**Background**
Small machine shops load their lathes and mills by hand because floor robots take up too much room. An automation firm wants an overhead gantry loading robot on two posts, standing behind a row of machines. Its first customers are waiting, so it should use parts that can be bought today.

**Goals**
- Carry 10 kg, gripper included, centred up to 100 mm off the tool flange.
- Travel at least 2.9 m along the row and 0.75 m outwards, ending at least 1.5 m in front of the posts' centre line. Lift 1.4 m, from 0.9 m above the floor or lower.
- Tool speeds of 1.8 m/s along, 0.9 m/s outwards and 1.4 m/s vertically.
- The flange faces the machine or the floor, with nothing between, and changes over within 1 s.
- Return to a taught point within 0.5 mm.
- Keep the load up when power or air fails.

**Constraints**
- The hall crane passes 5.0 m above the floor. With the loader drawn back and no gripper fitted, everything beyond 1.1 m in front of the posts' centre line must be open to it.
- At most 4.6 m long, 1.6 m behind the posts' centre line, and 1,300 kg.
- A passage 1.4 m wide and 2.2 m high between the posts.
- Single-phase 230 V, rated 3.4 kW; air at 6 bar; a dusty hall of up to 40 °C.
- Tool flange to ISO 9409-1-50-4-M6. The user's fence must join the stop circuit.
- Sixty a year, at a middle price. The maker is a plate and sheet fabricator with a small machine shop. Its mills can't take pieces as long as the travels, and its long grinder removes 0.5 mm at most.

---

**What hangs off the beam**

The load is light, but it hangs far out. I estimate 200 kg moving along the beam: carriage, ram, mast, arm and payload. At full reach their weight turns the beam with about 1.5 kN m. Two harder cases size the frame. The reach drive can push with 2.1 kN at 3.0 m height, which adds 6.3 kN m at a foot, so 7.8 in all. And the carriage may run into its end stop at full speed: ½ × 200 × 2.01² = 404 J, the motor's rotor 31 J, and the drive still pushing 2.1 kN over 50 mm, 106 J. That is 541 J for a 620 J shock absorber, or a mean of 11 kN into the frame. With the posts held at both ends, each end sees 5.4 kN × 2.65 m / 2 = 7.2 kN m.

**Reaching out without blocking the crane**

A fixed cross arm with a mast running along it is simpler. To serve 1.5 m it would always stand out past the 1.1 m line, so it loses. I let the whole arm slide over the beam as a ram. Drawn back, the flange is 0.92 m out and the ram's tail at most 1.44 m behind.

For the lift, a single mast must stay in its guides when it is lowest. These end 3.41 m up. Add 1.4 m of travel and 0.12 m of run-out at each end, and its top rises to 5.05 m, into the crane's path. A telescope solves this: a mast moves 900 mm between buffers, and a belt round two idlers on it pulls the arm twice as far. The mast's top stays below 4.59 m.

**Frame**

Post and beam are each two 203 × 152 × 4 mm S235 tubes welded side by side. One beam tube alone would twist 1.1 mm at the tool at midspan; the pair, welded into a closed box, twists 0.4 mm. Walls of 6 mm would add 194 kg over 18.6 m of tube and break the mass limit. The posts bend too: 1.5 kN m × 2.65 m / 6.9 MN m² = 0.58 mrad, or 1 mm at the tool. Box gussets 0.94 m high reduce this. What remains repeats, so it is taught out.

Each foot has four M20 anchors. With their rows 810 mm apart, 7.8 kN m pulls 4.8 kN on each of two. Along the beam the rows are only 280 mm apart, so the 7.2 kN m of the end stop pulls 12.9 kN on each of two. That is from the mean force; the absorber's peak must still be checked against the anchors' rating in the hall's concrete. Four M16 jack screws set the post plumb. The beam is held on each head by eight M12 screws in 85 mm slots, which take up errors in the anchors' spacing. Two small lugs per head locate it while the crane lowers it. A third mounting frame is welded under midspan.

**Guideways that no mill can reach**

I weld flat-bar seats to the beam and grind them in place. The grinder takes only 0.5 mm, so the beam is first stress-relieved and pressed straight, and the seats are then clamped to a straightedge, welded on and pressed true to 0.25 mm. Stress relief must be bought outside. A ground strip along each seat's edge aligns its rail or rack.

One size 30 rail lies on top of the beam, the other on its front. They stand about 320 mm apart; both on top could be no more than 267 mm apart, with the rack between them. The 1.5 kN m then puts about 2.3 kN on each of four blocks. The carriage is an L of two doweled 19 mm 6061 plates with four ribs.

The ram is 2.66 mm sheet folded round a 7.4 mm sole, which carries rails and rack and is ground after welding. With 74 kg centred about 1.44 m beyond the last block, its nose bends down by about 0.2 mm.

The mast is a 6063 extrusion with 8 mm lands for threads and a recess for the arm's rail. The same section in steel would add 31 kg and bring the lift to 96% of its rated force. About 100 m a year justifies a die.

**Drives**

All three use servos, planetary reducers and hardened pinions on module 2 racks.

- Traverse: 4.77 N m × 5 × 0.95 / 32 mm = 708 N, at 2.01 m/s. An 8:1 reducer would reach only 1.26 m/s.
- Reach: 2.39 × 8 × 0.95 / 26 mm = 699 N, at 1.02 m/s. With 139 kg moving, that gives 5 m/s² at rated torque. A 10:1 reducer gives 0.82 m/s, too slow.
- Lift: the loaded arm moves twice as far as the mast, so its weight counts double: (35 + 2 × 24) kg × 9.81 = 814 N. The drive gives 3.18 × 10 × 0.95 / 26 mm = 1,162 N, and 1.63 m/s at the tool. Its brake needs 2.1 N m and has 3.8.

The lift's pinion must reach through the carrier plate to the rack. The reducer's shaft is too short, so a keyed sleeve couples it to a second shaft with its own bearing.

**A wrist with two positions**

A servo here would be weight that the lift pays for twice. Only two positions are needed, so a 50 mm bore cylinder turns the flip block against stop screws, with small shock absorbers. At 6 bar it holds the flange upright with 1,178 N × 25 mm = 29.5 N m. The payload's centre is 180 mm from the pivot, so at 5 m/s² upwards it asks 10 × 14.8 × 0.18 = 26.7 N m. The controller must keep the tool to that acceleration.

**Cables, stops and service**

Three energy chains link the control box, carriage, ram and arm. Hoses run down inside the arm tube. Every servo axis has a home sensor and an overtravel sensor. The stop circuit brakes the drives, then removes torque and sets the lift brake after 0.5 s. The wrist valve has a closed centre and the gripper valve stays as it was, behind a check valve. The fence plugs into the same circuit.

At full speed, an overtravel trip on the way down would stop the tool at about 22 m/s², which asks 57 N m, and the wrist would give way. So the lift drive itself slows the tool to 0.75 m/s before each overtravel sensor, starting (1.63² - 0.75²) / (2 × 5) = 0.21 m ahead of it. A trip then brakes the tool at 5 m/s² within 0.75² / (2 × 5) = 0.056 m.

Whoever teaches points stands inside the fence, and its open gate stops the drives. The pendant therefore has a key that puts a three-position enabling switch in the gate's place. The drives then run only while this switch is held, and the controller keeps the tool to 250 mm/s, the limit of ISO 10218-1 for teaching. It can't slow the wrist's air like that: a swing within 1 s takes the payload's centre through π / 2 × 0.18 = 0.28 m. So while the key is turned it leaves the wrist where it stands, and the wrist is swung only with the gate shut. The pinions turn over 2.9 m above the floor, beyond the 2.7 m that ISO 13857 takes as out of reach, but the belt's lower idler comes down to 2.03 m. A folded aluminium cover on the mast's bottom cap closes it off, with a tab between the belt's two runs.

Posts go up first, then the beam with its rails, then carriage and ram. Mast, arm and lift drive are built on a bench and hung on the ram's nose by two cheeks; the front one goes on last and follows the ram's width. An automatic lubricator feeds the traverse rack.

**Check against the brief**

Travels are counted between overtravel sensors.

- Payload 10 kg: met at rest, where it asks 10 × 9.81 × 0.18 = 17.7 of the wrist's 29.5 N m. Not shown at 5 m/s² upwards: the 10% in hand must also cover the wrist's own weight and any pressure lost on the way to the cylinder. That pressure must be measured and the acceleration set by it.
- Travel: met, with 3.27 m along, 0.835 m outwards to 1.76 m, and 1.56 m of lift from 0.81 m above the floor.
- Speeds: met, at 2.01, 1.02 and 1.63 m/s.
- Changeover in 1 s: to be tested with the throttles set.
- Return within 0.5 mm: to be tested; belt and gear play both count.
- Load stays up: missed at the wrist. The lift is held by its brake, but the wrist rests on air trapped behind its valve, so how long it holds after a loss of power or air is to be tested. A power cut on the way down is worse: the brake's 3.8 × 10 / 26 mm = 1,462 N, less 814 N of weight, stops the tool at about 8 m/s². That asks 32 N m, and the drive's dynamic brake adds to it, so the wrist leaves its stop. Trapped air leaks, so the cylinder needs a rod lock that a spring closes when air or power fails. Still to be worked out are whether the lock can close before the lift is braked, its weight on the arm, its length, which must come off the arm tube, and a way for its air hose, as the reach chain has no lane left. The gripper's air leaks too, so the manual must ask for a gripper that grips by spring.
- Crane: met, 4.59 m high and 0.92 m out when drawn back.
- Length 4.12 m over the shock absorbers, 1.44 m behind: met.
- Passage: met, 1.64 m between foot plates and 2.44 m under the lowest head rib.
- Mass: 1,130 kg estimated, to be weighed.
- Supply: the motors' ratings add up to 3.25 kW and the 24 V supply to 0.12 kW. Losses come on top, so all axes at their rating would pass 3.4 kW. Mains draw over a cycle is to be worked out, then measured.
- Air at 6 bar, flange and fence connection: met.
- Heat and dust: the box has a filtered fan, but the racks lie open; both are to be tested in a 40 °C hall.
- Price: not costed.
- Parts that can be bought today: missed by the mast, which has to wait for its die. For customers who can't wait, it must be built up from stock sections, which is still to be worked out. Not shown for the rest: most are catalogue types, but delivery times must be asked, and whether the 3.5 m traverse rack is sold in one piece.

Weak spots remain. If the belt breaks, the arm falls until a stop on the mast catches it; the need to hold it up then is missed. A second belt beside the first must be able to hold the loaded arm alone, with a switch that stops the lift when either breaks. Still to be worked out are wider idlers on longer axles, the switch, and a new way for the hoses, which rise to the lift chain where the second belt's anchor would stand. Apart from the lower idler's cover, belt and pinions are open, so the fence is essential.

I haven't yet put the second belt and the rod lock into the model that follows. Both guard people, so I won't release it without them.

design.py (build123d, millimetres) builds the pieces and their assembly, and ends with product, the parts list, where each made piece names the folder of its shop programs. Its other words: bodies: what moves as one, the first standing still; joins: how the copies of a body hold; joints: a tree, each at 0 in the pose drawn; stops: copies that meet at the end of a range; loops: pins that close a linkage; couples: gears, screws, belts and cables; cables: drawn only; order: each copy with the way it comes from, and how far; show: about six seconds of the product at work; stands: false if it is held, hung or bolted down; mounted: what a wall, door or bench holds; yearly: how many are made in a year; spec: the ratings, loads, sizes and flows of such a product; drives: what moves each axis; tools: tool points with their payload; unit: two parts of one bought reducer or screw. Part 1 of 5:

FILE: design.py
"""Overhead gantry loading robot: a carriage on a beam (traverse, y), a ram (reach, x), a telescopic arm (lift, z) and a flip wrist."""
import math
from functools import cache
from typing import NamedTuple

from build123d import *


X, Y, Z = Vector(1, 0, 0), Vector(0, 1, 0), Vector(0, 0, 1)
BOTH = (-1, 1)
CUT = Mode.SUBTRACT
STANDING = (Align.CENTER, Align.CENTER, Align.MIN)

# ---------------------------------------------------------------- Stock and standard parts
T1, T2, T2_7, T3, T5, T6, T8, T10, T13, T16, T19, T22, T25 = 1.52, 1.9, 2.66, 3.04, 4.76, 6.35, 7.94, 9.53, 12.7, 15.88, 19.05, 22.225, 25.4  # gauge and inch stock
PITCH = {3: 0.5, 4: 0.7, 5: 0.8, 6: 1, 8: 1.25, 10: 1.5, 12: 1.75, 16: 2}  # ISO 261 coarse
CLEARANCE = {3: 3.4, 4: 4.5, 5: 5.5, 6: 6.6, 8: 9, 10: 11, 12: 14}  # ISO 273
CAP_HEAD = {3: 5.5, 4: 7, 5: 8.5, 6: 10, 8: 13, 12: 18}  # ISO 4762
HEXAGON = {6: 10, 8: 13, 12: 18, 16: 24, 20: 30, 25: 32, 33: 41}  # across flats
LEAD_IN = 0.5
EDGE_BREAK = 0.3  # x 45 degrees, milled or ground along the large plates, straps and covers that a hand or cable meets; small pieces are tumbled
BED_STOCK = 0.5  # on the guideways' beds: all that a wheel takes, as no mill here takes beam, ram or mast
DATUM_EDGE = 4  # a strip along a bed's side, ground in the same set-up, from which its rail or rack is clocked
KEY, KEY_SEAT, KEY_WAY = 6, 3.5, 2.8  # DIN 6885 on a 22 shaft
BEARINGS = {6002: (15, 32, 9), 6005: (25, 47, 12), 6902: (15, 28, 7)}
TIGHT = 0.02  # interference of bearing seats and dowel holes
END_FLOAT = 0.6  # where plates of stock thickness add up
WASHERS = {5: (5.3, 10, 1), 6: (6.4, 12, 1.6), 8: (8.4, 16, 1.6)}  # ISO 7089
RIVET_NUTS = {5: (7, 12), 6: (9, 15), 8: (11, 17)}  # hole, length
DOWEL, DOWEL_LONG = 6, 20
DOWEL_DEPTH = DOWEL_LONG / 2 + 1
DOWEL_SLOT = (8, 6.02)  # for the second dowel of a pair: it points at the first, so their distance may scatter


class Guide(NamedTuple):
    """A profile rail and its ball block, ISO 12090-1."""
    rail_w: float
    rail_h: float
    pitch: float
    screw: int
    grip: float
    height: float
    block_w: float
    steel_l: float
    block_l: float
    across: float
    along: float
    thread_l: float


GUIDE30 = Guide(28, 26, 80, 8, 14, 45, 60, 70, 97, 40, 40, 10)
GUIDE20 = Guide(20, 17.5, 60, 5, 9, 30, 44, 50, 77, 32, 36, 6)
GUIDE15 = Guide(15, 15, 60, 4, 9.7, 28, 34, 39, 61, 26, 26, 5)
RAIL_END = 20

MODULE, PRESSURE_ANGLE, BACKLASH = 2, 20, 0.12
TOOTH = math.pi * MODULE
RACK, RACK_HOLE, RACK_GRIP = 24, 14, 17.5  # section; holes behind the pitch line
BEAM_RACK_TEETH, RAM_RACK_TEETH, MAST_RACK_TEETH, RACK_HOLE_TEETH = 560, 234, 160, 20
BIG_TEETH, SMALL_TEETH = 32, 26
BIG_R, SMALL_R = MODULE * BIG_TEETH / 2, MODULE * SMALL_TEETH / 2
HUB_D, HUB_L, PINION_L = 40, 11, 37
END_WASHER_D, END_WASHER_T = 31, 6


class Drive(NamedTuple):
    """A servo motor on its planetary reducer."""
    frame: float
    pilot: float
    circle: float
    screw: int
    motor_l: float
    brake_l: float
    reducer_l: float
    adapter_l: float
    ratio: int
    torque: float
    overload: float = 3
    rpm: int = 3000


TRAVERSE = Drive(110, 95, 130, 8, 178, 0, 125, 42, 5, 4.77)  # 1.5 kW, medium inertia: 6.3 kg cm2 against 82 of the load
REACH = Drive(80, 70, 90, 5, 92, 0, 138, 42, 8, 2.39)  # 750 W
LIFT = Drive(80, 70, 90, 5, 105, 38, 172, 50, 10, 3.18, 2.25)  # 1 kW, torque limited in its drive; weight and payload ask 2.1 N m of its 3.8 N m brake
GEAR_YIELD = 0.95
MOTOR_SHAFT, MOTOR_SHAFT_L, MOTOR_FLANGE, ENCODER_L = 19, 35, 8, 26
REDUCER_D, REDUCER_PILOT, REDUCER_CIRCLE = 90, 68, 80
SHAFT_D, SHOULDER_D, SHOULDER_L, SHAFT_L = 22, 30, 10, 46
SENSOR_D, SENSOR_L, SENSOR_GAP = 12, 82, 2
DOG_L, DOG_W, DOG_HOLES = 80, 15.875, 50
TRAVERSE_TRIP, REACH_TRIP, LIFT_TRIP = 15, 45, 60  # how far before its buffer an overtravel sensor trips
SMALL_BUFFER = (20, 25, 6)  # diameter, length, stud


class Absorber(NamedTuple):
    """A hydraulic shock absorber with a threaded body."""
    d: int
    pitch: float
    body_l: float
    stroke: float
    head_d: float
    head_l: float
    nut_l: float


BIG_BUFFER = Absorber(33, 1.5, 108, 50, 25, 17, 8)  # 620 J: the carriage brings 440 J at full speed, and its drive 110 more
WRIST_BUFFER = Absorber(12, 1, 52, 10, 10, 8, 6)  # 20 J: takes the swing, the payload's fall and the cylinder's push

# ---------------------------------------------------------------- Posts
POST_SPAN = 2640
TUBE_A, TUBE_B, TUBE_R = 203.2, 152.4, 10
TUBE_WALL = 4
BEAM_Z = 2704
PAD_Z = BEAM_Z - T16
HEAD_Z = PAD_Z - T16
POST_L = HEAD_Z - T19
FOOT_X, FOOT_Y, FOOT_ARM_X, FOOT_ARM_Y = 450, 500, 100, 175  # half sizes of the cross
ANCHOR_X, JACK_X, ANCHOR_Y, ANCHOR_HOLE = 405, 325, 140, 22
HEAD_W, HEAD_L, PAD_BORDER, SPARE_PAD_L = 346, 1060, 85, 1140
HEAD_SCREW_X, HEAD_SCREW_Y, HEAD_SLOT, HEAD_WASHER = 152, (-460, -153, 153, 460), 85, 6
HEAD_LUG, HEAD_LUG_X, HEAD_LUG_Y = (52, T19, T13), 38, -72  # set the beam on the head, lengthwise and across
SPARE_HOLE, SPARE_HOLE_IN, DRAIN_HOLE, DRAIN_AT = 8, 12, 8, (16, -818)
POST_HOLE_X, POST_HOLE_Z, POST_SIDE_HOLE_Z = 74, (2055, 2110), (2082, 2112)
# Box gussets: the strap's line as (out from the post, away from the plate), and the width
FOOT_GUSSET, FOOT_END_W, FOOT_SIDE_W = [(0, 938), (20, 938), (320, 0)], 152, 200
RIB_GUSSET, RIB_W = [(0, 225), (20, 225), (47, 0)], 46
STUB_GUSSET, STUB_W = [(0, 225), (47, 225), (47, 0)], 156
KNEE_GUSSET, KNEE_W = [(0, 216), (312, 85), (312, 0)], 112
STRAP_LIP = 2

# ---------------------------------------------------------------- Beam
BEAM_FAR = 560
BEAM_L = 4000
BEAM_MID = BEAM_FAR - BEAM_L / 2
BEAM_TOP = BEAM_Z + TUBE_A
# The beam is welded, stress-relieved and pressed straight without its seats. These are then clamped to a straightedge, packed off the tubes and stitch-welded on,
# so that they don't follow what bow is left, and are pressed true to 0.25 before grinding. Each of the two ground faces is the other rail's datum.
SEAT_W, SEAT_T, BEAM_RAIL_L = 38.1, T13 - BED_STOCK, 3960
SIDE_RAIL_Z = 2760
TOP_RAIL_X, BEAM_RACK_X, BEAM_RACK_Y = 95, -58, 520
BEAM_RACK_L = BEAM_RACK_TEETH * TOOTH
TRAVERSE_RANGE = (-3280, 20)
BEAM_STOP_X, BEAM_STOP_W, BEAM_STOP, BUFFER_PROUD = 37, 50.8, (152.4, 101.6), 5  # an angle, its long foot beside the beam's middle web
TRAY_X, TRAY_Z, TRAY_W, TRAY_H, TRAY_FAR, TRAY_L = 480, 2760, 106, 25, -765, 2675
TRAY_TAB, TRAY_TAB_Y = (25, 70), (0, 510)  # chain guides
TRAY_ARM, TRAY_ARM_WALL, TRAY_ARM_Y = 25.4, 3, (-895, -2250, -3350)
TRAY_ARM_L = TRAY_X + TRAY_W / 2 - TUBE_B - T6
TRAY_FLANGE, TRAY_FLANGE_HOLES = (100, 44), 70
LANES, LANE, SADDLE, SADDLE_Y, SADDLE_Z = 9, 9.5, (16, 112, 14), (250, -170, -590), 2830  # cables side by side under their saddles

# ---------------------------------------------------------------- Control box
BOX_W, BOX_H, BOX_Y, BOX_Z = 580, 325, 225, 2095
BOX_D = 278  # the folded shell clears the brake's ram
BOX_ARM, BOX_ARM_WALL, BOX_ARM_L, BOX_ARM_X, BOX_FLANGE = (76.2, 50.8), 4, 220, 22, (180, 110)
BOX_FLOOR = (550, 230)
DOOR_LIP, DOOR_SCREW_X = 24, 220
FAN, FAN_T, FAN_HUB, FAN_HOLES, FAN_X, FAN_Z = 60, 25, 26, 50, -160, 2382
DOOR_FAN, DOOR_FAN_T, DOOR_FAN_HUB, DOOR_FAN_HOLES, DOOR_FAN_X, DOOR_FAN_Z = 120, 38, 50, 105, -150, 2235  # blows in, across the drives and resistors
FAN_RIM, FILTER, FILTER_T, DOOR_VENT_X = 2, 125, 10, 155
EARTH_X, EARTH_Z, BOX_HOLE_D, BOX_HOLE_Z = -115, 2215, 10, (2140, 2112)
SPARE_BOX_HOLE, SPARE_BOX_HOLES = 5, [(-155, EARTH_Z), (-155, BOX_HOLE_Z[0]), (-80, BOX_HOLE_Z[1])]
EARTH_NUT, LUG_T, LUG_END = 5.2, 0.8, (18, 0, 2.6)
CHASSIS_X, CHASSIS_W, CHASSIS_H, CHASSIS_D = 95, 360, 300, 22
CHASSIS_Y = BOX_Y + T1 + CHASSIS_D
AMPLIFIER, AMPLIFIER_X, AMPLIFIER_Z = (75, 170, 170), (-40, 45, 130), 2312
RESISTOR, RESISTOR_X = (40, 165, 20), (197, 247)  # lift, traverse
DIN_W, DIN_H, DIN_L, DIN_Z = 35, 7.5, 330, 2165  # EN 60715
DIN_GEAR = {"Motion controller": (-20, 90, 90, 70), "Power supply": (50, 40, 100, 110), "Safety relay": (86, 22.5, 99, 110), "Contactor": (123, 45, 77, 86),
            "Breaker": (175, 54, 82, 70), "Supply breaker": (212, 18, 82, 70), "Terminal block": (239, 32, 60, 50)}  # x, width, height, depth
RELAYS, RELAYS_AT = (90, 60, 30), (-195, 415)
GLAND_D, GLAND_Y, GLAND_Z, GLAND_COUNT = 16, (330, 370, 410), (2150, 2195, 2240, 2285), 10
MAINS_GLAND_D, MAINS_GLAND_Y, INTERFACE_Z = 25, 278, 2350
SWITCH, SWITCH_FOOT, SWITCH_PLATE, SWITCH_Z = (76, 120, 65), 4.5, (104, 130), 1500
REGULATOR_Y, DUMP_VALVE_Y, REGULATOR_Z = 470, 405, 2345
PENDANT_Z, HANK_Z, HANK_TURNS = 1250, 1500, 5  # the pendant's 8 m of cable hang over the box's arm
BOARD, BOARD_HOLES, BOARD_T, STANDOFF = (130, 90), (120, 80), 1.6, 10
BOARD_INPUTS = [(x + 13 * k, 37) for x in (-49, 10) for k in range(4)]
BOARD_OUTPUTS = [(x, -y) for x, y in BOARD_INPUTS[4:]]
BOARD_BUS, BOARD_AIR, BOARD_TOOL = (-38, -37), (58, -14), (58, 8)
PLUG_D, AIR_PLUG_D = 64, 24  # IEC 60309 32 A, ISO 6150

# ---------------------------------------------------------------- Carriage
CARRIAGE_Z = BEAM_TOP + SEAT_T + GUIDE30.height
CARRIAGE_TOP = CARRIAGE_Z + T19
CARRIAGE_X, CARRIAGE_Y, CARRIAGE_NOSE = (-275, 175), (-15, 455), -310
APRON_X = -TUBE_B - SEAT_T - GUIDE30.height
APRON_Z, APRON_FAR = 2724, 520
TOP_BLOCK_Y, SIDE_BLOCK_Y = (45, 395), (55, 415)
APRON_RIB_Y, APRON_RIB = (-5, 120, 245, 370), (45, 14, 205)  # wide at the top and at the bottom, high
TRAVERSE_DRIVE_Y, TRAVERSE_PLATE, TRAVERSE_PLATE_HOLES = 390, (152, 120), (130, 90)
REACH_DRIVE_X = -34
RISER_W, RISER_D, RISER_H, RISER_BACK, RISER_ROOM = 139.7, 82.55, 71, 67, 70
REACH_PLATE_NOSE = 49
BUFFER_BLOCK_L, BUFFER_BLOCK_HOLES = 56, 36
CHAIN_ARM_X, CHAIN_ARM_Y, CHAIN_ARM_W = (130, 530), 30, 80
SHELF_X, SHELF_Y, SHELF_NOTCH = (135, 540), (72, 420), (180, 108, 275)
LUBRICATOR_AT = (-160, 400)
HOOD_X, HOOD_Y, HOOD_Z = 45, 110, 3293
HOOD_L, HOOD_D, HOOD_H, HOOD_SLOPE, HOOD_TAB = 246, 250, 114, (85, 45), (30, 26)
HOOD_VENTS, HOOD_VENT_X, HOOD_VENT_PITCH, HOOD_VENT = 8, 105, 17, (26, 5)
STAND_X, STAND_Y, STAND_W, STAND_FOOT, STAND_TOP = 120, 354, 100, 62, 232
VALVES, VALVES_AT = (70, 80, 55), (240, 300)
HOOD_OPENING = (160, 80, 54, 80)  # x, y, length, width
REACH_BEND, CHAIN_POST_W, HOOD_NOTCH = 75, 76.2, 55  # the chain's radius, 8 diameters of its thickest cable

# ---------------------------------------------------------------- Ram
ARM_Y = 190  # the middle plane of ram, mast, arm and wrist
RAM_Z = CARRIAGE_TOP + GUIDE20.height
RAM_NOSE, RAM_L, RAM_W, RAM_H = -580, 1970, 160, 186
SOLE_T = T8 - BED_STOCK  # ground once the welded ram is stress-relieved and pressed true to 0.25; the second rail is set from the first
RAM_SEAM = 156  # the back wall is welded on below this height
SOLE_FRONT, SOLE_BACK = 102, 86
RAM_RAIL_X, RAM_RAIL_L, RAM_RAIL_GAUGE = 390, 1780, 110
RAM_BLOCK_X = (-165, 130)
RAM_RACK_X, RAM_RACK_Y = 1090, 83
RACK_END_L, RACK_END_H = 38, 31.75
RAM_WINDOW, RAM_WINDOW_X, RAM_WINDOW_Z = 50, (-442, 1163, 1310), 3118
RAM_SIDE_SLOT, RAM_SIDE_HOLES = (-222, 3085, 38, 14), [(1212, 3112), (1238, 3104), (1238, 3126)]
SOLE_SLOT, SOLE_SLOT_X = (80, 24), (-470, 765, 980, 1185)
RAM_CABLE_IN, RAM_CABLE_OUT, RAM_END_HOLE = (610, 110, 80), (-120, 70, 40), 70
REACH_RANGE = (-875, 50)
NOSE_CHEEK_Z, NOSE_CHEEK_H, NOSE_CHEEK_L = 3120, 128, 133
DOUBLER = (70, 120)
NOSE_HOLES, NOSE_DOWEL, CHEEK_PLAY_HOLE = (40, 88), (10, 24), 8.5

# ---------------------------------------------------------------- Mast and its carrier
MAST_X, MAST_Z, MAST_L, MAST_A, MAST_B = -730, 2692, 1710, 100, 150
MAST_WALL, MAST_LAND = 4, 8
MAST_SHOULDER, MAST_RELIEF = 3.5, 1.2  # the first rail lies against it, and the second is set from the first
MAST_R, MAST_GROOVE_X, MAST_GROOVE = 2, 32, 0.8
MAST_FRONT_RECESS, MAST_BACK_RECESS = (26, 22), (16, -44, 12)  # depth and half width; depth, from and to
MAST_BACK, MAST_MID = MAST_X + MAST_A / 2, MAST_Z + MAST_L / 2
MAST_RAIL_L, MAST_RAIL_GAUGE = 1660, 124
MAST_RACK_Z = 3083
LIFT_RANGE = (-730, 170)
CAP_T, CAP_L, CAP_LUG, CAP_SCREW_X, CAP_SCREW_Z = 8, 205, (44, 14, 22), (5, 23), 13
CARRIER_X = MAST_BACK + GUIDE20.height
CARRIER_Z, CARRIER_W, CARRIER_BLOCK_Z = (2945, 3410), 190, (2990, 3370)
EAR_Y = 378  # the ears that hold belt and chain
LIFT_Y, LIFT_Z = 180, 3305
HOUSING, HOUSING_L, HOUSING_HOLES = (127, 152.4), 73, (100, 124)
HOUSING_ROOM, HOUSING_ROOM_R, HOUSING_ROOM_L, HOUSING_SPIGOT, HOUSING_SPIGOT_L, HOUSING_LIP = (80, 104), 20, 60, 62, 6, 41
SLEEVE_D, SLEEVE_L, SHAFT_SPACER_L = 52, 60.4, 8
SLEEVE_SLIT, SLEEVE_SCREW_X, SLEEVE_SCREW_Z = 2, -16, (10, 25, 40.5, 53)  # two screws clamp each shaft
MAST_STOP = (55, 58, 22, 20)  # reach, height, foot and arm thickness
ARM_STOP, ARM_BUFFER_X = (-70, -46, 18, 90), -59  # nose, front, back, height
ARM_STOP_SCREW_X, ARM_STOP_SCREW_Z = (-22, 8), (15, 75)  # between the belt's runs
IDLER_D, IDLER_FLANGE, IDLER_W, IDLER_RIM, IDLER_END, IDLER_LIP = 72, 80, 31, 2, 67, 27
IDLER_PLATE, IDLER_SLOTS = (50, 30, 115), (28, (57, 97), 16)  # width, reach each way; across, along, length
IDLER_GAP, AXLE_HEAD_D, AXLE_HEAD_L, AXLE_BORE = 2, 20, 9.5, 8.5
CIRCLIP_GROOVE = (33.7, 1.3)  # DIN 472, bore 32
IDLER_COVER, IDLER_COVER_TAB, IDLER_COVER_RELIEF = (92, 98, 48), (62, 36), 4  # width, reach past the idler, lips; the tab between the belt's runs
BELT_W, BELT_T = 25, 1.5  # AT5: its back, without the 1.2 teeth that lie in the clamps' grooves
BELT_CHANNEL = BELT_T - 0.15  # so that the clamps squeeze it
BELT_Y = ARM_Y + MAST_B / 2 + T10 + IDLER_GAP + IDLER_W / 2
CLAMP, CLAMP_T, CLAMP_HOLES, BELT_SEAT_W = (50, 41.8), 8, (38, 25), 50.8  # the standard plate for 25 AT5
CLAMP_GROOVES, CLAMP_PITCH, CLAMP_GROOVE, CLAMP_FLANK = 8, 5, (2.6, 1.2), 25  # an AT5 tooth is 2.5 wide at its tip
ANCHOR_Z, ARM_CLAMP_Z, SLIDE_EAR_Z = 3250, 4025, 4000

# ---------------------------------------------------------------- Arm and wrist
ARM_A, ARM_B, ARM_Z, ARM_L, ARM_MITRE = 63.5, 76.2, 2425, 1690, 40
ARM_RAIL_X = MAST_X - MAST_A / 2 + MAST_FRONT_RECESS[0]
SLIDE_X = ARM_RAIL_X - GUIDE15.height
ARM_X = SLIDE_X - T10 - ARM_A / 2
SLIDE_Z, ARM_BLOCK_Z, ARM_SCREW_Z = (3590, 4090), (3630, 4040), (3690, 3835, 3980)
ACCESS_HOLE = 11
GREASE_HOLE, GREASE_PORT = 3, 25  # to the port in the top of a guide block's end
HOSE_HOLE, HOSE_IN_Z, HOSE_OUT_Z = 25, 3920, 2530
COVER_Z, COVER_L, COVER_PROUD, COVER_LAP, COVER_PEAK = 2930, 1115, 24, 18, 50
COVER_SCREW_Z, COVER_HOLE, COVER_HOLE_Z = (60, 480, 900, 1085), 6, (865, 1055)
STRIP_W, STRIP_Z, STRIP_PITCH, STRIP_HOLES = 40, 2652, 230, 7
WRIST_Z, TOOL_REACH, STROKE = 2150, 80, 50
WRIST_X = ARM_X - STROKE / 2
WRIST_HEAD, WRIST_HEAD_H, WRIST_SPIGOT_L, SPIGOT_PLAY = (95.25, 66.675), 43, 40, 0.4
CYLINDER, CYLINDER_L, CYLINDER_BORE, CYLINDER_ROD, CYLINDER_EYE, CYLINDER_LUG = 65, 100, 50, 16, 27, 31.6  # ISO 21287 with swivel flange
CYLINDER_Z, ROD_OUT, ROD_THREAD, AIR_MPA = 2396, 8, 22, 0.6
SPARE_STROKE = 2.5  # at each end, so that the stop screws set both angles
CLEVIS_W, CLEVIS_DEPTH = 32, 30
WRIST_LEG, WRIST_BOSS = 28, 20
PIN_D, PIN_HEAD, PIN_HEAD_L, LEVER_PIN, LEVER_PIN_L = 12, 18, 3, 10, 60
PIN_L, PIN_SHORT, PIN_WASHER = WRIST_HEAD[1] + 2 * T10, 1, (6.4, 17, 3)  # DIN 7349
SPACER_FLANGE, WRIST_FLOAT = 18.5, 0.02  # the two spacers butt in the middle and are clamped between the cheeks
FLIP_W, FLIP_R, FLIP_SLOT, LEVER_R, FLIP_BORE = 63.5, 20, 20, 11, 23
KNUCKLE_L, BUSH_D = 77.5, 12  # from its top to the pin
MANIFOLD_Z, MANIFOLD_L, PORT_Y = 2220, 135, 16
BRIDGE_X, BRIDGE_W, BRIDGE_SLOT = (-64, 36), 66, (8, 22)  # from the pivot; the slot's start and width
WRIST_STOP_X, WRIST_STOP_Y, STOP_HEAD = (-52, 22), 22, 5.3  # for the tool upright, and down
TOOL_SOCKET, TOOL_SOCKET_Z = (20, 50, 16), 50
TOOL_PLATE, TOOL_CIRCLE, TOOL_RECESS = 76, 50, (31.5, 6.2)  # ISO 9409-1-50-4-M6
CHAIN_END_L, CHAIN_WALL = 50, 4
TRAVERSE_CHAIN, REACH_CHAIN, LIFT_CHAIN = (96, 34), (78, 26), (48, 26)  # width, height


# ================================================================ Places, holes and screws
def at(x, y, z, up=Z, right=None):
    """A place: where a piece's origin lies, and which ways its z and x axes point."""
    return Plane((x, y, z), x_dir=right or (Y if abs(up.X) > 0.9 else X), z_dir=up).location


def spot(place, point):
    return (place * Pos(Vector(point))).position


def turned(place, way):
    return spot(place, way) - place.position


def bend_radius(thick):
    return math.ceil(thick * 1.2)


def corners(a, b, z=0):
    return [(i * a / 2, j * b / 2, z) for i in BOTH for j in BOTH]


def circle_of_four(d, z=0):
    return corners(d / math.sqrt(2), d / math.sqrt(2), z)


class Holes(NamedTuple):
    """Like holes that are drilled, tapped, reamed, bored, counterbored or countersunk."""
    kind: str
    d: float
    depth: float
    mouths: list
    way: Vector
    through: bool = True
    fine: float = 0

    @property
    def pitch(self):
        return self.fine or PITCH[self.d]

    @property
    def drill_d(self):
        return round(self.d - self.pitch + 0.001, 1) if self.kind == "tapped" else round(self.d - 0.2, 1) if self.kind == "reamed" else self.d

    @property
    def drill_depth(self):
        return self.depth + (3 * self.pitch if self.kind == "tapped" else 0)


class Screws(NamedTuple):
    """Like screws: where each enters its thread, the way it points, and the length that it clamps."""
    d: int
    length: float
    grip: float
    points: list
    way: Vector
    standard: str = "ISO4762"

    def back(self, distance):
        return [Vector(p) - self.way * distance for p in self.points]

    def on(self, *places):
        return self._replace(points=[spot(place, p) for place in places for p in self.points], way=turned(places[0], self.way))

    def seats(self, *places):
        return [place * at(*p, -self.way) for place in places or [Location()] for p in self.back(self.grip)]

    def washers(self, thick, *places):
        return [seat * Pos(0, 0, -thick) for seat in self.seats(*places)]

    def clear(self, thick=None, under=0, d=None):
        thick = thick or self.grip
        mouths = self.back(thick + under)
        holes = [Holes("drilled", d or CLEARANCE[self.d], thick, mouths, self.way)]
        if self.standard == "ISO10642":
            holes.append(Holes("countersunk", 2.24 * self.d, 1.12 * self.d, mouths, self.way, False))
        elif thick + under > self.grip + 0.01:
            holes.append(Holes("counterbored", CAP_HEAD[self.d] + 1, thick + under - self.grip, mouths, self.way, False))
        return holes

    def tapped(self, wall=None):
        depth = wall or math.ceil(self.length - self.grip + 2 * PITCH[self.d])
        return [Holes("tapped", self.d, depth, self.back(0), self.way, bool(wall))]

    def pierced(self, d, wall):
        return [Holes("drilled", d, wall, self.back(0), self.way)]

    def for_rivet_nuts(self, wall):
        return self.pierced(RIVET_NUTS[self.d][0], wall)

    def nuts(self, wall):
        return [at(*p, self.way) for p in self.back(-wall)]


def own(place, holes):
    """Holes in the coordinates of the piece that lies at that place."""
    home = place.inverse()
    return [h._replace(mouths=[spot(home, m) for m in h.mouths], way=turned(home, h.way)) for h in holes]


def rail_screws(guide, length):
    count = round((length - 2 * RAIL_END) / guide.pitch) + 1
    return Screws(guide.screw, 25 if guide is GUIDE30 else 16, guide.grip, [(RAIL_END - length / 2 + k * guide.pitch, 0, 0) for k in range(count)], -Z)


def block_screws(guide, length, grip):
    return Screws(guide.screw, length, grip, corners(guide.along, guide.across, guide.height), -Z)


def rack_screws(teeth):
    count = round(teeth / RACK_HOLE_TEETH)
    return Screws(6, 25, RACK_GRIP, [((teeth / 2 + (k - (count - 1) / 2) * RACK_HOLE_TEETH) * TOOTH, -RACK_HOLE, 0) for k in range(count)], -Z)


def motor_screws(drive):
    return Screws(drive.screw, 16 if drive.screw == 5 else 20, MOTOR_FLANGE, circle_of_four(drive.circle, -drive.reducer_l), Z)


def chain_screws(chain, length=10):
    return Screws(4, length, CHAIN_WALL, [(0, s * (chain[0] / 2 - 12), 0) for s in BOTH], -Z, "ISO10642")


def dog_stations(travel, trip):
    """(sensor, the axis' position at the middle of the dog) for the two overtravel dogs and the home dog."""
    return (0, travel[0] + trip - DOG_L / 2), (0, travel[1] - trip + DOG_L / 2), (1, 0)


def in_mesh(axis, rack, radius):
    """The drive's place, turned so that a tooth of the pinion stands in a gap of the rack."""
    lag = -(spot(rack.inverse(), axis.position).X % TOOTH) / radius
    return at(*axis.position, turned(axis, Z), turned(rack, -Y * math.cos(lag) + X * math.sin(lag)))


def gusset_places(roots, z, away):
    """roots: (x, y, the way out from the post). A gusset's x points out, its y away from the plate."""
    return [post * at(x, y, z, out.cross(away), out) for post in POSTS for x, y, out in roots]


def cheek_places(gussets, width):
    return [g * Pos(0, 0, s * (width / 2 - STRAP_LIP - T3 / 2) - T3 / 2) for g in gussets for s in BOTH]


REDUCER_SCREWS = Screws(6, 16, 6.2, circle_of_four(REDUCER_CIRCLE), -Z)
PINION_SCREW = Screws(8, 20, END_WASHER_T, [(0, 0, PINION_L)], -Z, "ISO10642")
HUB_SLIT = 1.5
HUB_SCREW = Screws(5, 16, 7, [(13, HUB_SLIT / 2, 22)], Y)  # clamps the reducer's input on the motor's shaft
SLEEVE_SCREWS = Screws(6, 20, 11, [(SLEEVE_SCREW_X, -SLEEVE_SLIT / 2, z) for z in SLEEVE_SCREW_Z], -Y)
DOG_SCREWS = Screws(4, 12, T6, [(s * DOG_HOLES / 2, 0, 0) for s in BOTH], -Z, "ISO10642")
BOARD_SCREWS = Screws(3, 6, BOARD_T, corners(*BOARD_HOLES) + corners(0, BOARD_HOLES[1])[:2], -Z)
CLINCH_HOLE, STANDOFF_HOLE = 5.4, 4.2

# Posts
POSTS = [Pos(0, 0, 0), Pos(0, -POST_SPAN, 0)]
POST_TUBES = [post * at(0, s * TUBE_B / 2, T19, Z, X * s) for post in POSTS for s in (1, -1)]
FOOT_ENDS = gusset_places([(0, s * TUBE_B, Y * s) for s in (1, -1)], T19, Z)
FOOT_SIDES = gusset_places([(s * TUBE_A / 2, 0, X * s) for s in (1, -1)], T19, Z)
RIBS = gusset_places([(i * TUBE_A / 2, j * TUBE_B / 2, X * i) for j in (1, -1) for i in BOTH], HEAD_Z, -Z)
STUBS = gusset_places([(0, s * TUBE_B, Y * s) for s in (1, -1)], HEAD_Z, -Z)
KNEES = [stub * Pos(STUB_GUSSET[-1][0] + T3, 0, 0) for stub in STUBS]
ANCHORS = corners(2 * ANCHOR_X, 2 * ANCHOR_Y, T19)
JACK_SCREWS = Screws(16, 40, 40 - T19, corners(2 * JACK_X, 2 * ANCHOR_Y, T19), -Z, "ISO4017")
HEAD_SCREWS = Screws(12, 35, T16 + HEAD_WASHER, [(s * HEAD_SCREW_X, y, PAD_Z) for s in BOTH for y in HEAD_SCREW_Y], Z)
HEAD_LUGS = [post * at(x, y, HEAD_Z + HEAD_LUG[1] / 2, way) for post in POSTS for x, y, way in ((HEAD_LUG_X, -HEAD_L / 2, -Y), (-HEAD_W / 2, HEAD_LUG_Y, -X))]

# Beam
FRONT_TUBE, REAR_TUBE = (Pos(s * TUBE_B / 2, BEAM_MID, BEAM_Z + TUBE_A / 2) for s in BOTH)
BEAM_ENDS = [at(0, BEAM_MID + s * BEAM_L / 2, BEAM_Z + TUBE_A / 2, Y * s) for s in BOTH]
TOP_RAIL = at(TOP_RAIL_X, BEAM_MID, BEAM_TOP + SEAT_T, Z, Y)
SIDE_RAIL = at(-TUBE_B - SEAT_T, BEAM_MID, SIDE_RAIL_Z, -X, Y)
TOP_BLOCKS = [TOP_RAIL * Pos(y - BEAM_MID, 0, 0) for y in TOP_BLOCK_Y]
SIDE_BLOCKS = [SIDE_RAIL * Pos(y - BEAM_MID, 0, 0) for y in SIDE_BLOCK_Y]
BEAM_RAIL_SCREWS = rail_screws(GUIDE30, BEAM_RAIL_L)
BEAM_BLOCK_SCREWS = block_screws(GUIDE30, 30, T19 + WASHERS[8][2])
BEAM_RACK = at(BEAM_RACK_X, BEAM_RACK_Y, BEAM_TOP + SEAT_T, Z, -Y)
BEAM_RACK_SCREWS = rack_screws(BEAM_RACK_TEETH)
RACK_SEAT = BEAM_RACK * Pos(BEAM_RACK_L / 2, -RACK_HOLE)
BUFFER_REACH = BUFFER_PROUD + BIG_BUFFER.stroke + BIG_BUFFER.head_l
BEAM_STOPS = [at(BEAM_STOP_X, edge + end + s * BUFFER_REACH, BEAM_TOP, Z, -X * s) for s, edge, end in zip(BOTH, CARRIAGE_Y, TRAVERSE_RANGE)]
BEAM_BUFFER = at(0, 0, CARRIAGE_Z + T19 / 2 - BEAM_TOP, Y)
TRAVERSE_SENSORS = [at(x, 300, BEAM_TOP + T6 + SENSOR_GAP) for x in (-130, -104)]  # overtravel, home
BEAM_DOGS = [TRAVERSE_SENSORS[k] * at(0, y, -T6 - SENSOR_GAP, Z, Y) for k, y in dog_stations(TRAVERSE_RANGE, TRAVERSE_TRIP)]
TRAY_FLANGES = [at(TUBE_B, y, TRAY_Z - TRAY_ARM / 2, X) for y in TRAY_ARM_Y]
TRAY_ARMS = [flange * Pos(0, 0, T6) for flange in TRAY_FLANGES]
TRAY_FLANGE_SCREWS = Screws(8, 20, T6, [(s * TRAY_FLANGE_HOLES / 2, 0, 0) for s in BOTH], -Z)
TRAY_SCREWS = Screws(5, 12, T2, [(0, TRAY_ARM / 2, TRAY_ARM_L - TRAY_W / 2 + s * 28) for s in BOTH], -Y, "ISO7380")
TRAY = Pos(TRAY_X, TRAY_FAR, TRAY_Z)
SADDLES = [at(TUBE_B, y, SADDLE_Z, X) for y in SADDLE_Y]
SADDLE_SCREWS = Screws(4, 20, SADDLE[2], [(0, s * (SADDLE[1] / 2 - 6), 0) for s in BOTH], -Z)

# Control box
BOX = Pos(0, BOX_Y, BOX_Z)
BOX_FLOOR_AT = BOX * Pos(0, BOX_FLOOR[1] / 2 + 8, T1)
BOX_FLANGE_AT = at(0, TUBE_B, sum(POST_HOLE_Z) / 2, Y)
BOX_ARM_AT = at(BOX_ARM_X, TUBE_B + T6, BOX_Z - BOX_ARM[1] / 2, Y)
BOX_FLANGE_SCREWS = Screws(8, 20, T6, [(s * POST_HOLE_X, TUBE_B, z) for s in BOTH for z in POST_HOLE_Z], -Y)
BOX_SCREWS = Screws(6, 20, T1 + T5, corners(46, 90), -Z, "ISO7380").on(BOX * Pos(BOX_ARM_X, 95, 0))
BOX_SIDES = [at(x, BOX_Y, BOX_Z, X) for x in (-BOX_W / 2, BOX_W / 2 - T1)]
DOOR = Pos(0, BOX_Y + BOX_D, BOX_Z + BOX_H / 2)
DOOR_EDGES = [DOOR, DOOR * Rot(0, 180, 0)]
DOOR_SCREWS = Screws(4, 8, T1, [(s * DOOR_SCREW_X, -12, BOX_H / 2) for s in BOTH], -Z, "ISO7380")
FAN_AT = at(FAN_X, BOX_Y + T1, FAN_Z, Y)
FAN_SCREWS = Screws(4, 10, T1, corners(FAN_HOLES, FAN_HOLES), Z, "ISO7380")
DOOR_FAN_AT = at(DOOR_FAN_X, BOX_Y + BOX_D + bend_radius(T1), DOOR_FAN_Z, -Y)
FILTER_AT = DOOR_FAN_AT * at(0, 0, -T1, -Z)
FILTER_SCREWS = Screws(4, 20, FILTER_T + T1, corners(DOOR_FAN_HOLES, DOOR_FAN_HOLES), Z, "ISO7380")
EARTH_STUDS = [at(EARTH_X, BOX_Y + T1, EARTH_Z, Y, Z), at(-230, BOX_Y + BOX_D + bend_radius(T1), BOX_HOLE_Z[0], -Y, Z)]  # box and door, on bare metal
EARTH_SCREW = Screws(6, 16, T1, [(0, 0, 0)], Z)
EARTH_LUGS = [EARTH_STUDS[stud] * Pos(0, 0, EARTH_NUT + k * LUG_T) * Rot(0, 0, turn) for stud, k, turn in ((0, 0, 0), (0, 1, 180), (0, 2, 220), (1, 0, 0))]
BONDS = [at(TUBE_A / 2, TUBE_B / 2 + 15, POST_SIDE_HOLE_Z[1], X), at(TUBE_A / 2, TUBE_B / 2 - 15, POST_SIDE_HOLE_Z[1], X, Z), at(TUBE_B, 0, TRAY_Z, X, -Z)]  # post, post, beam
BOND_SCREW = Screws(4, 8, LUG_T, [(0, 0, 0)], -Z)
BOX_HOLES = [at(EARTH_X, BOX_Y, z, -Y) for z in BOX_HOLE_Z]
CHASSIS = at(CHASSIS_X, CHASSIS_Y, BOX_Z + BOX_H / 2, Y, -X)
AMPLIFIERS = [at(x, CHASSIS_Y, AMPLIFIER_Z, Y, -X) for x in AMPLIFIER_X]
RESISTORS = [at(x, CHASSIS_Y, AMPLIFIER_Z, Y, -X) for x in RESISTOR_X]
GEAR_SCREWS = Screws(4, 8, 3, [(0, s * 77, 0) for s in BOTH], -Z)
DIN_RAIL = at(CHASSIS_X, CHASSIS_Y, DIN_Z, Y, -X)
DIN_SCREWS = Screws(4, 6, 1, [(s * 140, 0, 0) for s in (-1, 0, 1)], -Z, "ISO7380")
RELAY_BLOCK = Pos(*RELAYS_AT, BOX_Z + T1 + T5)
RELAY_SCREWS = Screws(4, 8, 4, [(s * (RELAYS[0] / 2 + 6), 0, 0) for s in BOTH], -Z)
GLANDS = [at(BOX_W / 2, y, z, X) for z in GLAND_Z for y in GLAND_Y][:GLAND_COUNT]
MAINS_GLAND, INTERFACE = (at(BOX_W / 2, MAINS_GLAND_Y, z, X) for z in (GLAND_Z[0], INTERFACE_Z))
MAIN_SWITCH = at(TUBE_A / 2 + T6, TUBE_B / 2, SWITCH_Z, X)
SWITCH_SCREWS = Screws(5, 10, SWITCH_FOOT, corners(SWITCH[0] + 12, SWITCH[1] - 20), -Z)
REGULATOR, DUMP_VALVE = (at(BOX_W / 2, y, REGULATOR_Z, X) for y in (REGULATOR_Y, DUMP_VALVE_Y))
REGULATOR_SCREWS = Screws(4, 10, T1, [(s * 13, 0, 0) for s in BOTH], Z)
PENDANT = at(0, TUBE_B, PENDANT_Z, Y, -X)
MAINS_PLUG, AIR_PLUG = at(800, 200, PLUG_D / 2, X), at(820, 290, AIR_PLUG_D / 2, X)
BOX_BOARD = at(-208, BOX_Y + STANDOFF, 2230, Y, -X)

# Carriage
CARRIAGE = Pos(0, 0, CARRIAGE_Z)
APRON = at(APRON_X - T19, 0, CARRIAGE_Z, X)
APRON_SCREWS = Screws(8, 35, T19, [(APRON_X - T19 / 2, y, CARRIAGE_Z) for y in range(20, 421, 80)], -Z)
APRON_DOWELS = [(APRON_X - T19 / 2, y, CARRIAGE_Z) for y in (60, 300)]
APRON_RIBS = [at(APRON_X - T19, y + T13 / 2, CARRIAGE_Z, -Y, -X) for y in APRON_RIB_Y]
RIB_SIDE_SCREWS = Screws(6, 30, T19, [(0, y, T13 / 2) for y in (40, 100)], X)
RIB_TOP_SCREWS = Screws(6, 30, T19, [(28, 0, T13 / 2)], Y)
RAM_RAILS = [at(RAM_RAIL_X, ARM_Y + s * RAM_RAIL_GAUGE / 2, RAM_Z, -Z) for s in BOTH]
RAM_BLOCKS = [rail * Pos(x - RAM_RAIL_X, 0, 0) for rail in RAM_RAILS for x in RAM_BLOCK_X]
RAM_BLOCK_SCREWS = block_screws(GUIDE20, 25, T19 + WASHERS[5][2]).on(*RAM_BLOCKS)
BUFFER_BLOCKS = [at(x, ARM_Y, CARRIAGE_TOP, Z, X * s) for s, x in zip(BOTH, (CARRIAGE_NOSE, CARRIAGE_X[1]))]
BUFFER_BLOCK_SCREWS = Screws(6, 30, T19, [(-T25 / 2, s * BUFFER_BLOCK_HOLES / 2, 0) for s in BOTH], Z)
RAM_BUFFER = at(0, 0, T22 / 2, X)
TRAVERSE_DRIVE = at(BEAM_RACK_X + BIG_R, TRAVERSE_DRIVE_Y, CARRIAGE_Z, -Z)
TRAVERSE_PLATE_SCREWS = Screws(8, 30, T19, corners(*TRAVERSE_PLATE_HOLES), Z)
REACH_DRIVE = at(REACH_DRIVE_X, RAM_RACK_Y - SMALL_R, CARRIAGE_TOP + RISER_H + T13, -Z)
RISER = Pos(REACH_DRIVE_X, RAM_RACK_Y - SMALL_R, CARRIAGE_TOP)
RISER_SCREWS = Screws(8, 100, RISER_H + T13, [(s * 57, y, 0) for s in BOTH for y in (-54, 2)], -Z)
REACH_SENSORS = [at(-252, ARM_Y + s * 15, RAM_Z - T6 - SENSOR_GAP, -Z) for s in BOTH]  # overtravel, home
CHAIN_ARM = Pos(CHAIN_ARM_X[0], CHAIN_ARM_Y, CARRIAGE_TOP)
CHAIN_ARM_SCREWS = Screws(6, 20, T6, [(x, s * 25, 0) for x in (11, 33) for s in BOTH], -Z)
SHELF = Pos(0, 0, CARRIAGE_Z - T5)
SHELF_SCREWS = Screws(6, 16, T5, [(164, y, CARRIAGE_Z) for y in (90, 290, 345, 400)], Z)
SHELF_SADDLE = at(TRAY_X, ARM_Y, CARRIAGE_Z, Z, Y)
LUBRICATOR = Pos(*LUBRICATOR_AT, CARRIAGE_TOP)
LUBRICATOR_SCREWS = Screws(5, 16, 6, [(0, s * 36, 0) for s in BOTH], -Z)
OIL_HOLE = (BEAM_RACK_X, 312, CARRIAGE_TOP)
STAND = Pos(STAND_X, STAND_Y, CARRIAGE_TOP)
STAND_SCREWS = Screws(8, 20, T6, [(s * 32, -30, 0) for s in BOTH], -Z)
HOOD = Pos(HOOD_X, HOOD_Y, HOOD_Z)
HOOD_SCREWS = Screws(6, 8, T1, [(s * 35, y, HOOD_Z - CARRIAGE_TOP) for s in BOTH for y in (-30, -218)], -Z, "ISO7380").on(STAND)
HOOD_ENDS = [HOOD * at(HOOD_L / 2, HOOD_D / 2, 0, Z, X * s) for s in BOTH]
HOOD_COVER_SCREWS = Screws(4, 8, T1, [(HOOD_L / 2 - T1, s * (HOOD_D / 2 - 22), 16) for s in BOTH], -X, "ISO7380")
HOOD_BOARD = at(HOOD_X + 66, HOOD_Y + 110, HOOD_Z + STANDOFF, Z, -Y)
LEAD_HOLE, LEAD_HOLE_D = HOOD * Pos(141, 225, T1), 16
VALVE_BLOCK = Pos(*VALVES_AT, HOOD_Z + T1)
VALVE_SCREWS = Screws(4, 10, T1, corners(50, 60), Z, "ISO7380")
CHAIN_POST = HOOD * Pos(HOOD_L - T25 / 2, ARM_Y - HOOD_Y, T1)
CHAIN_POST_SCREWS = Screws(5, 12, T1, [(0, s * 24, 0) for s in BOTH], Z, "ISO7380")

# Ram
RAM = Pos(RAM_NOSE, ARM_Y, RAM_Z)
RAM_SHELL = RAM * Pos(0, 0, SOLE_T)
RAM_TOP = RAM_Z + SOLE_T + RAM_H
RAM_ENDS = [RAM_SHELL * at(x, 0, 0, X) for x in (0, RAM_L - T2_7)]
RAM_RAIL_SCREWS = rail_screws(GUIDE20, RAM_RAIL_L)
RAM_RACK = at(RAM_RACK_X, RAM_RACK_Y, RAM_Z + SOLE_T, Z, -X)
RAM_RACK_SCREWS = rack_screws(RAM_RACK_TEETH).on(RAM_RACK)
RACK_END = Pos(RAM_RACK_X + RACK_END_L / 2, RAM_RACK_Y + RACK - MODULE - T25 / 2, RAM_Z + SOLE_T)
RACK_END_SCREWS = Screws(6, 40, RACK_END_H, [(s * 10, 4, 0) for s in BOTH], -Z)
RAM_STOPS = [Pos(-end, 0, GUIDE20.height) * block * Pos(SMALL_BUFFER[1], 0, 0) for block, end in zip(BUFFER_BLOCKS, REACH_RANGE[::-1])]
RAM_STOP_SCREWS = Screws(6, 30, T22, [(T25 / 2, s * 15, 0) for s in BOTH], Z)
RAM_DOGS = [REACH_SENSORS[k] * Pos(-x, 0, -T6 - SENSOR_GAP) for k, x in dog_stations(REACH_RANGE, REACH_TRIP)]
DOUBLERS = [at(RAM_NOSE + 45, ARM_Y + s * (RAM_W / 2 - T2_7), NOSE_CHEEK_Z, -Y * s) for s in BOTH]
NOSE_SCREWS = Screws(8, 30, T13 + T2_7 + WASHERS[8][2], corners(*NOSE_HOLES), Z)
NOSE_DOWELS = corners(0, NOSE_HOLES[1])[:2]  # reamed in line with the mast set plumb
NOSE_CHEEKS = [at(CARRIER_X + T19, ARM_Y + s * RAM_W / 2, NOSE_CHEEK_Z, Y * s) for s in BOTH]
CHEEK_SCREWS = Screws(6, 35, T19 + WASHERS[6][2], [(0, y, T13 / 2) for y in (-52, -26, 26, 52)], X)
CHEEK_DOWEL = spot(NOSE_CHEEKS[1], (0, 0, T13 / 2))  # the rear cheek is the datum; the front one is fitted last, and follows the ram's width

# Carrier and mast
CARRIER = at(CARRIER_X, ARM_Y, CARRIER_Z[0], X)
LIFT_DRIVE = at(CARRIER_X + T19 + HOUSING_L + T13, LIFT_Y, LIFT_Z, -X)
HOUSING_SCREWS = Screws(8, 100, HOUSING_L + T13, corners(*HOUSING_HOLES, HOUSING_L + T13), Z)
LIFT_BEARING_Z = T13 + HOUSING_ROOM_L + 4
LIFT_PINION_Z = LIFT_BEARING_Z + BEARINGS[6005][2] + SHAFT_SPACER_L
MAST = Pos(MAST_X, ARM_Y, MAST_Z)
MAST_RAILS = [at(MAST_BACK, ARM_Y + s * MAST_RAIL_GAUGE / 2, MAST_MID, X, Z) for s in BOTH]
MAST_BLOCKS = [rail * Pos(z - MAST_MID, 0, 0) for rail in MAST_RAILS for z in CARRIER_BLOCK_Z]
MAST_RAIL_SCREWS = rail_screws(GUIDE20, MAST_RAIL_L)
MAST_BLOCK_SCREWS = block_screws(GUIDE20, 16, 10.8).on(*MAST_BLOCKS)
MAST_RACK = at(MAST_BACK, LIFT_Y + SMALL_R, MAST_RACK_Z, X, Z)
MAST_RACK_SCREWS = rack_screws(MAST_RACK_TEETH).on(MAST_RACK)
MAST_STOPS = [at(MAST_BACK, LIFT_Y + SMALL_R + RACK_HOLE + s * T19 / 2, edge - end + s * SMALL_BUFFER[1], -Y * s) for s, edge, end in zip(BOTH, CARRIER_Z, LIFT_RANGE[::-1])]
MAST_STOP_SCREWS = Screws(6, 30, MAST_STOP[2], [(0, y, T19 / 2) for y in (32, 49)], -X)
MAST_BUFFER = at(GUIDE20.height + T19 / 2, 0, T19 / 2, -Y)
ARM_STOP_AT = at(MAST_X, ARM_Y + MAST_B / 2, SLIDE_EAR_Z + LIFT_RANGE[0] - SMALL_BUFFER[1], Y)  # catches the slide plate's ear if the belt breaks
ARM_STOP_SCREWS = Screws(8, 20, T13, [(x, z, 0) for x in ARM_STOP_SCREW_X for z in ARM_STOP_SCREW_Z], -Z)
ARM_BUFFER = at(ARM_BUFFER_X, 0, T13 / 2, -Y)
LIFT_SENSORS = [at(MAST_BACK - MAST_BACK_RECESS[0] + T6 + SENSOR_GAP, ARM_Y + y, 2975, X, Z) for y in (-29, -3)]  # overtravel, arm up
MAST_DOGS = [LIFT_SENSORS[k] * Pos(-z, 0, -T6 - SENSOR_GAP) for k, z in dog_stations(LIFT_RANGE, LIFT_TRIP)]
MAST_CAPS = [MAST, MAST * Pos(0, 0, MAST_L)]
CAP_SCREWS = [Screws(5, 12 if s < 0 else 16, wall, [(x, s * (MAST_B / 2 - wall), z) for z in (CAP_SCREW_Z, MAST_L - CAP_SCREW_Z) for x in CAP_SCREW_X], -Y * s, "ISO7380")
              for s, wall in zip(BOTH, (MAST_WALL, MAST_LAND))]
IDLER_SPAN = MAST_L - 2 * IDLER_END
IDLER_PLATES = [at(MAST_X, ARM_Y + MAST_B / 2, MAST_MID + s * IDLER_SPAN / 2, Y, -X * s) for s in BOTH]
IDLER_PLATE_SCREWS = Screws(6, 20, T10, [(s * IDLER_SLOTS[0] / 2, -y, 0) for s in BOTH for y in IDLER_SLOTS[1]], -Z)
TENSION_X, TAKE_UP = 14, 4.5
TENSION_SCREWS = Screws(5, 55, IDLER_END - IDLER_PLATE[1] + CAP_T, [(s * TENSION_X, IDLER_PLATE[1], T10 / 2) for s in BOTH], -Y)
IDLERS = [plate * Pos(0, 0, T10 + IDLER_GAP) for plate in IDLER_PLATES]
IDLER_COVER_AT = IDLER_PLATES[0] * Pos(0, 0, CAP_L - MAST_B)  # the lower idler comes within reach, the upper one never does
IDLER_COVER_SCREWS = Screws(4, 10, T1, [(s * 30, IDLER_END + CAP_T / 2, 0) for s in BOTH], -Z, "ISO7380")
IDLER_SEAT = IDLER_W / 2 - BEARINGS[6002][2]
IDLER_BEARINGS = [idler * Pos(0, 0, z) for idler in IDLERS for z in (IDLER_SEAT, IDLER_W / 2)]
AXLE_L = IDLER_GAP + IDLER_W - IDLER_SEAT
AXLE_SCREW = Screws(8, 45, AXLE_L + AXLE_HEAD_L, [(0, 0, T10)], -Z)
BELT_CLAMPS = [at(MAST_X + s * IDLER_D / 2, BELT_Y, z, X * s) for s, z in ((1, ANCHOR_Z), (-1, ARM_CLAMP_Z))]
ANCHOR_T, ARM_SPACER_T = CARRIER_X - MAST_X - IDLER_D / 2, MAST_X - IDLER_D / 2 - SLIDE_X
ANCHOR_SCREWS = Screws(5, 65, CLAMP_T + ANCHOR_T, corners(*CLAMP_HOLES, ANCHOR_T), Z)
ARM_CLAMP_SCREWS = Screws(5, 35, CLAMP_T + ARM_SPACER_T, corners(*CLAMP_HOLES, ARM_SPACER_T), Z)

# The three pinions, on their shafts
DRIVES = [TRAVERSE_DRIVE, REACH_DRIVE, LIFT_DRIVE]
SHAFTS = [in_mesh(TRAVERSE_DRIVE, BEAM_RACK, BIG_R), in_mesh(REACH_DRIVE, RAM_RACK, SMALL_R), in_mesh(LIFT_DRIVE, MAST_RACK, SMALL_R)]
PINIONS = [shaft * Pos(0, 0, z) for shaft, z in zip(SHAFTS, (SHOULDER_L, SHOULDER_L, LIFT_PINION_Z))]
INPUTS = [place * Pos(0, 0, -drive.reducer_l) for place, drive in zip(DRIVES, (TRAVERSE, REACH, LIFT))]

COUPLING = SHAFTS[2] * Pos(0, 0, SHOULDER_L)
MOTORS = [place * Rot(0, 0, turn) for place, turn in zip(INPUTS, (0, 0, -90))]
LONG_KEY, SHORT_KEY = 28, 20
KEY_Z = (SHAFT_L - SHOULDER_L) / 2  # from the shoulder
LIFT_SHAFT_START, LIFT_COLLAR = SHAFT_L + 0.5 - LIFT_PINION_Z, SHOULDER_L + SLEEVE_L + END_FLOAT - LIFT_PINION_Z  # from the pinion's hub
SHORT_KEY_Z = (LIFT_SHAFT_START + LIFT_COLLAR) / 2

# Arm
ARM = Pos(ARM_X, ARM_Y, ARM_Z)
ARM_CAP = ARM * Pos(0, 0, ARM_L) * Rot(0, -ARM_MITRE, 0)
ARM_RAIL = at(ARM_RAIL_X, ARM_Y, MAST_MID, -X, Z)
ARM_BLOCKS = [ARM_RAIL * Pos(z - MAST_MID, 0, 0) for z in ARM_BLOCK_Z]
ARM_RAIL_SCREWS = rail_screws(GUIDE15, MAST_RAIL_L)
ARM_BLOCK_SCREWS = block_screws(GUIDE15, 8, 3.8).on(*ARM_BLOCKS)
SLIDE = at(SLIDE_X - T10, ARM_Y, SLIDE_Z[0], X)
ARM_SCREWS = Screws(5, 12, T5, [(SLIDE_X - T10, ARM_Y + s * 24, z) for s in BOTH for z in ARM_SCREW_Z], X)
NIPPLE = at(SLIDE_X - T10 / 2, ARM_Y + ARM_B / 2, ARM_BLOCK_Z[0] + GREASE_PORT, Y)  # for the lower block, which the slide plate covers
HOSE_HOLES = [at(ARM_X, ARM_Y + ARM_B / 2, z, Y) for z in (HOSE_IN_Z, HOSE_OUT_Z)]
COVER = Pos(ARM_X - ARM_A / 2, ARM_Y, COVER_Z)
COVER_SCREWS = [Screws(4, 6, T1, [(COVER_LAP - 7, s * ARM_B / 2, z) for z in COVER_SCREW_Z], -Y * s, "ISO7380") for s in BOTH]
STRIP = at(ARM_X + ARM_A / 2 - STRIP_W / 2 - 2, ARM_Y - ARM_B / 2, STRIP_Z, -Y)
STRIP_SCREWS = Screws(4, 6, T1, [(0, k * STRIP_PITCH, 0) for k in range(STRIP_HOLES)], -Z, "ISO7380")
SPIGOT_SCREWS = [Screws(6, 16, T5, [(x, s * (ARM_B / 2 - T5), 22) for x in (-2, 17)], -Y * s, "ISO7380") for s in BOTH]
SPIGOT_SCREWS.append(Screws(6, 16, T5, [(T5 - ARM_A / 2, 24, 16)], X, "ISO7380"))

# Wrist
WRIST = Pos(WRIST_X, ARM_Y, WRIST_Z)
WRIST_BACK = ARM_X + ARM_A / 2 - WRIST_HEAD[0]
WRIST_CHEEKS = [at(WRIST_X, y, WRIST_Z, -Y) for y in (ARM_Y - WRIST_HEAD[1] / 2, ARM_Y + WRIST_HEAD[1] / 2 + T10)]
MANIFOLD = Pos(WRIST_BACK + T25 / 2, ARM_Y, MANIFOLD_Z)
WRIST_HEAD_SCREWS = [Screws(6, 20, T10, [(x, s * WRIST_HEAD[1] / 2, z) for x, z in ((-52, -11), (-52, -32), (-27, -11), (21, -11))], -Y * s).on(ARM) for s in BOTH]
MANIFOLD_SCREWS = [Screws(6, 20, T10, [(0, s * WRIST_HEAD[1] / 2, z) for z in (32, 85)], -Y * s).on(MANIFOLD) for s in BOTH]
CYLINDER_AT = Pos(ARM_X, ARM_Y, CYLINDER_Z)
LEVER = Pos(ARM_X, ARM_Y, WRIST_Z - STROKE / 2)
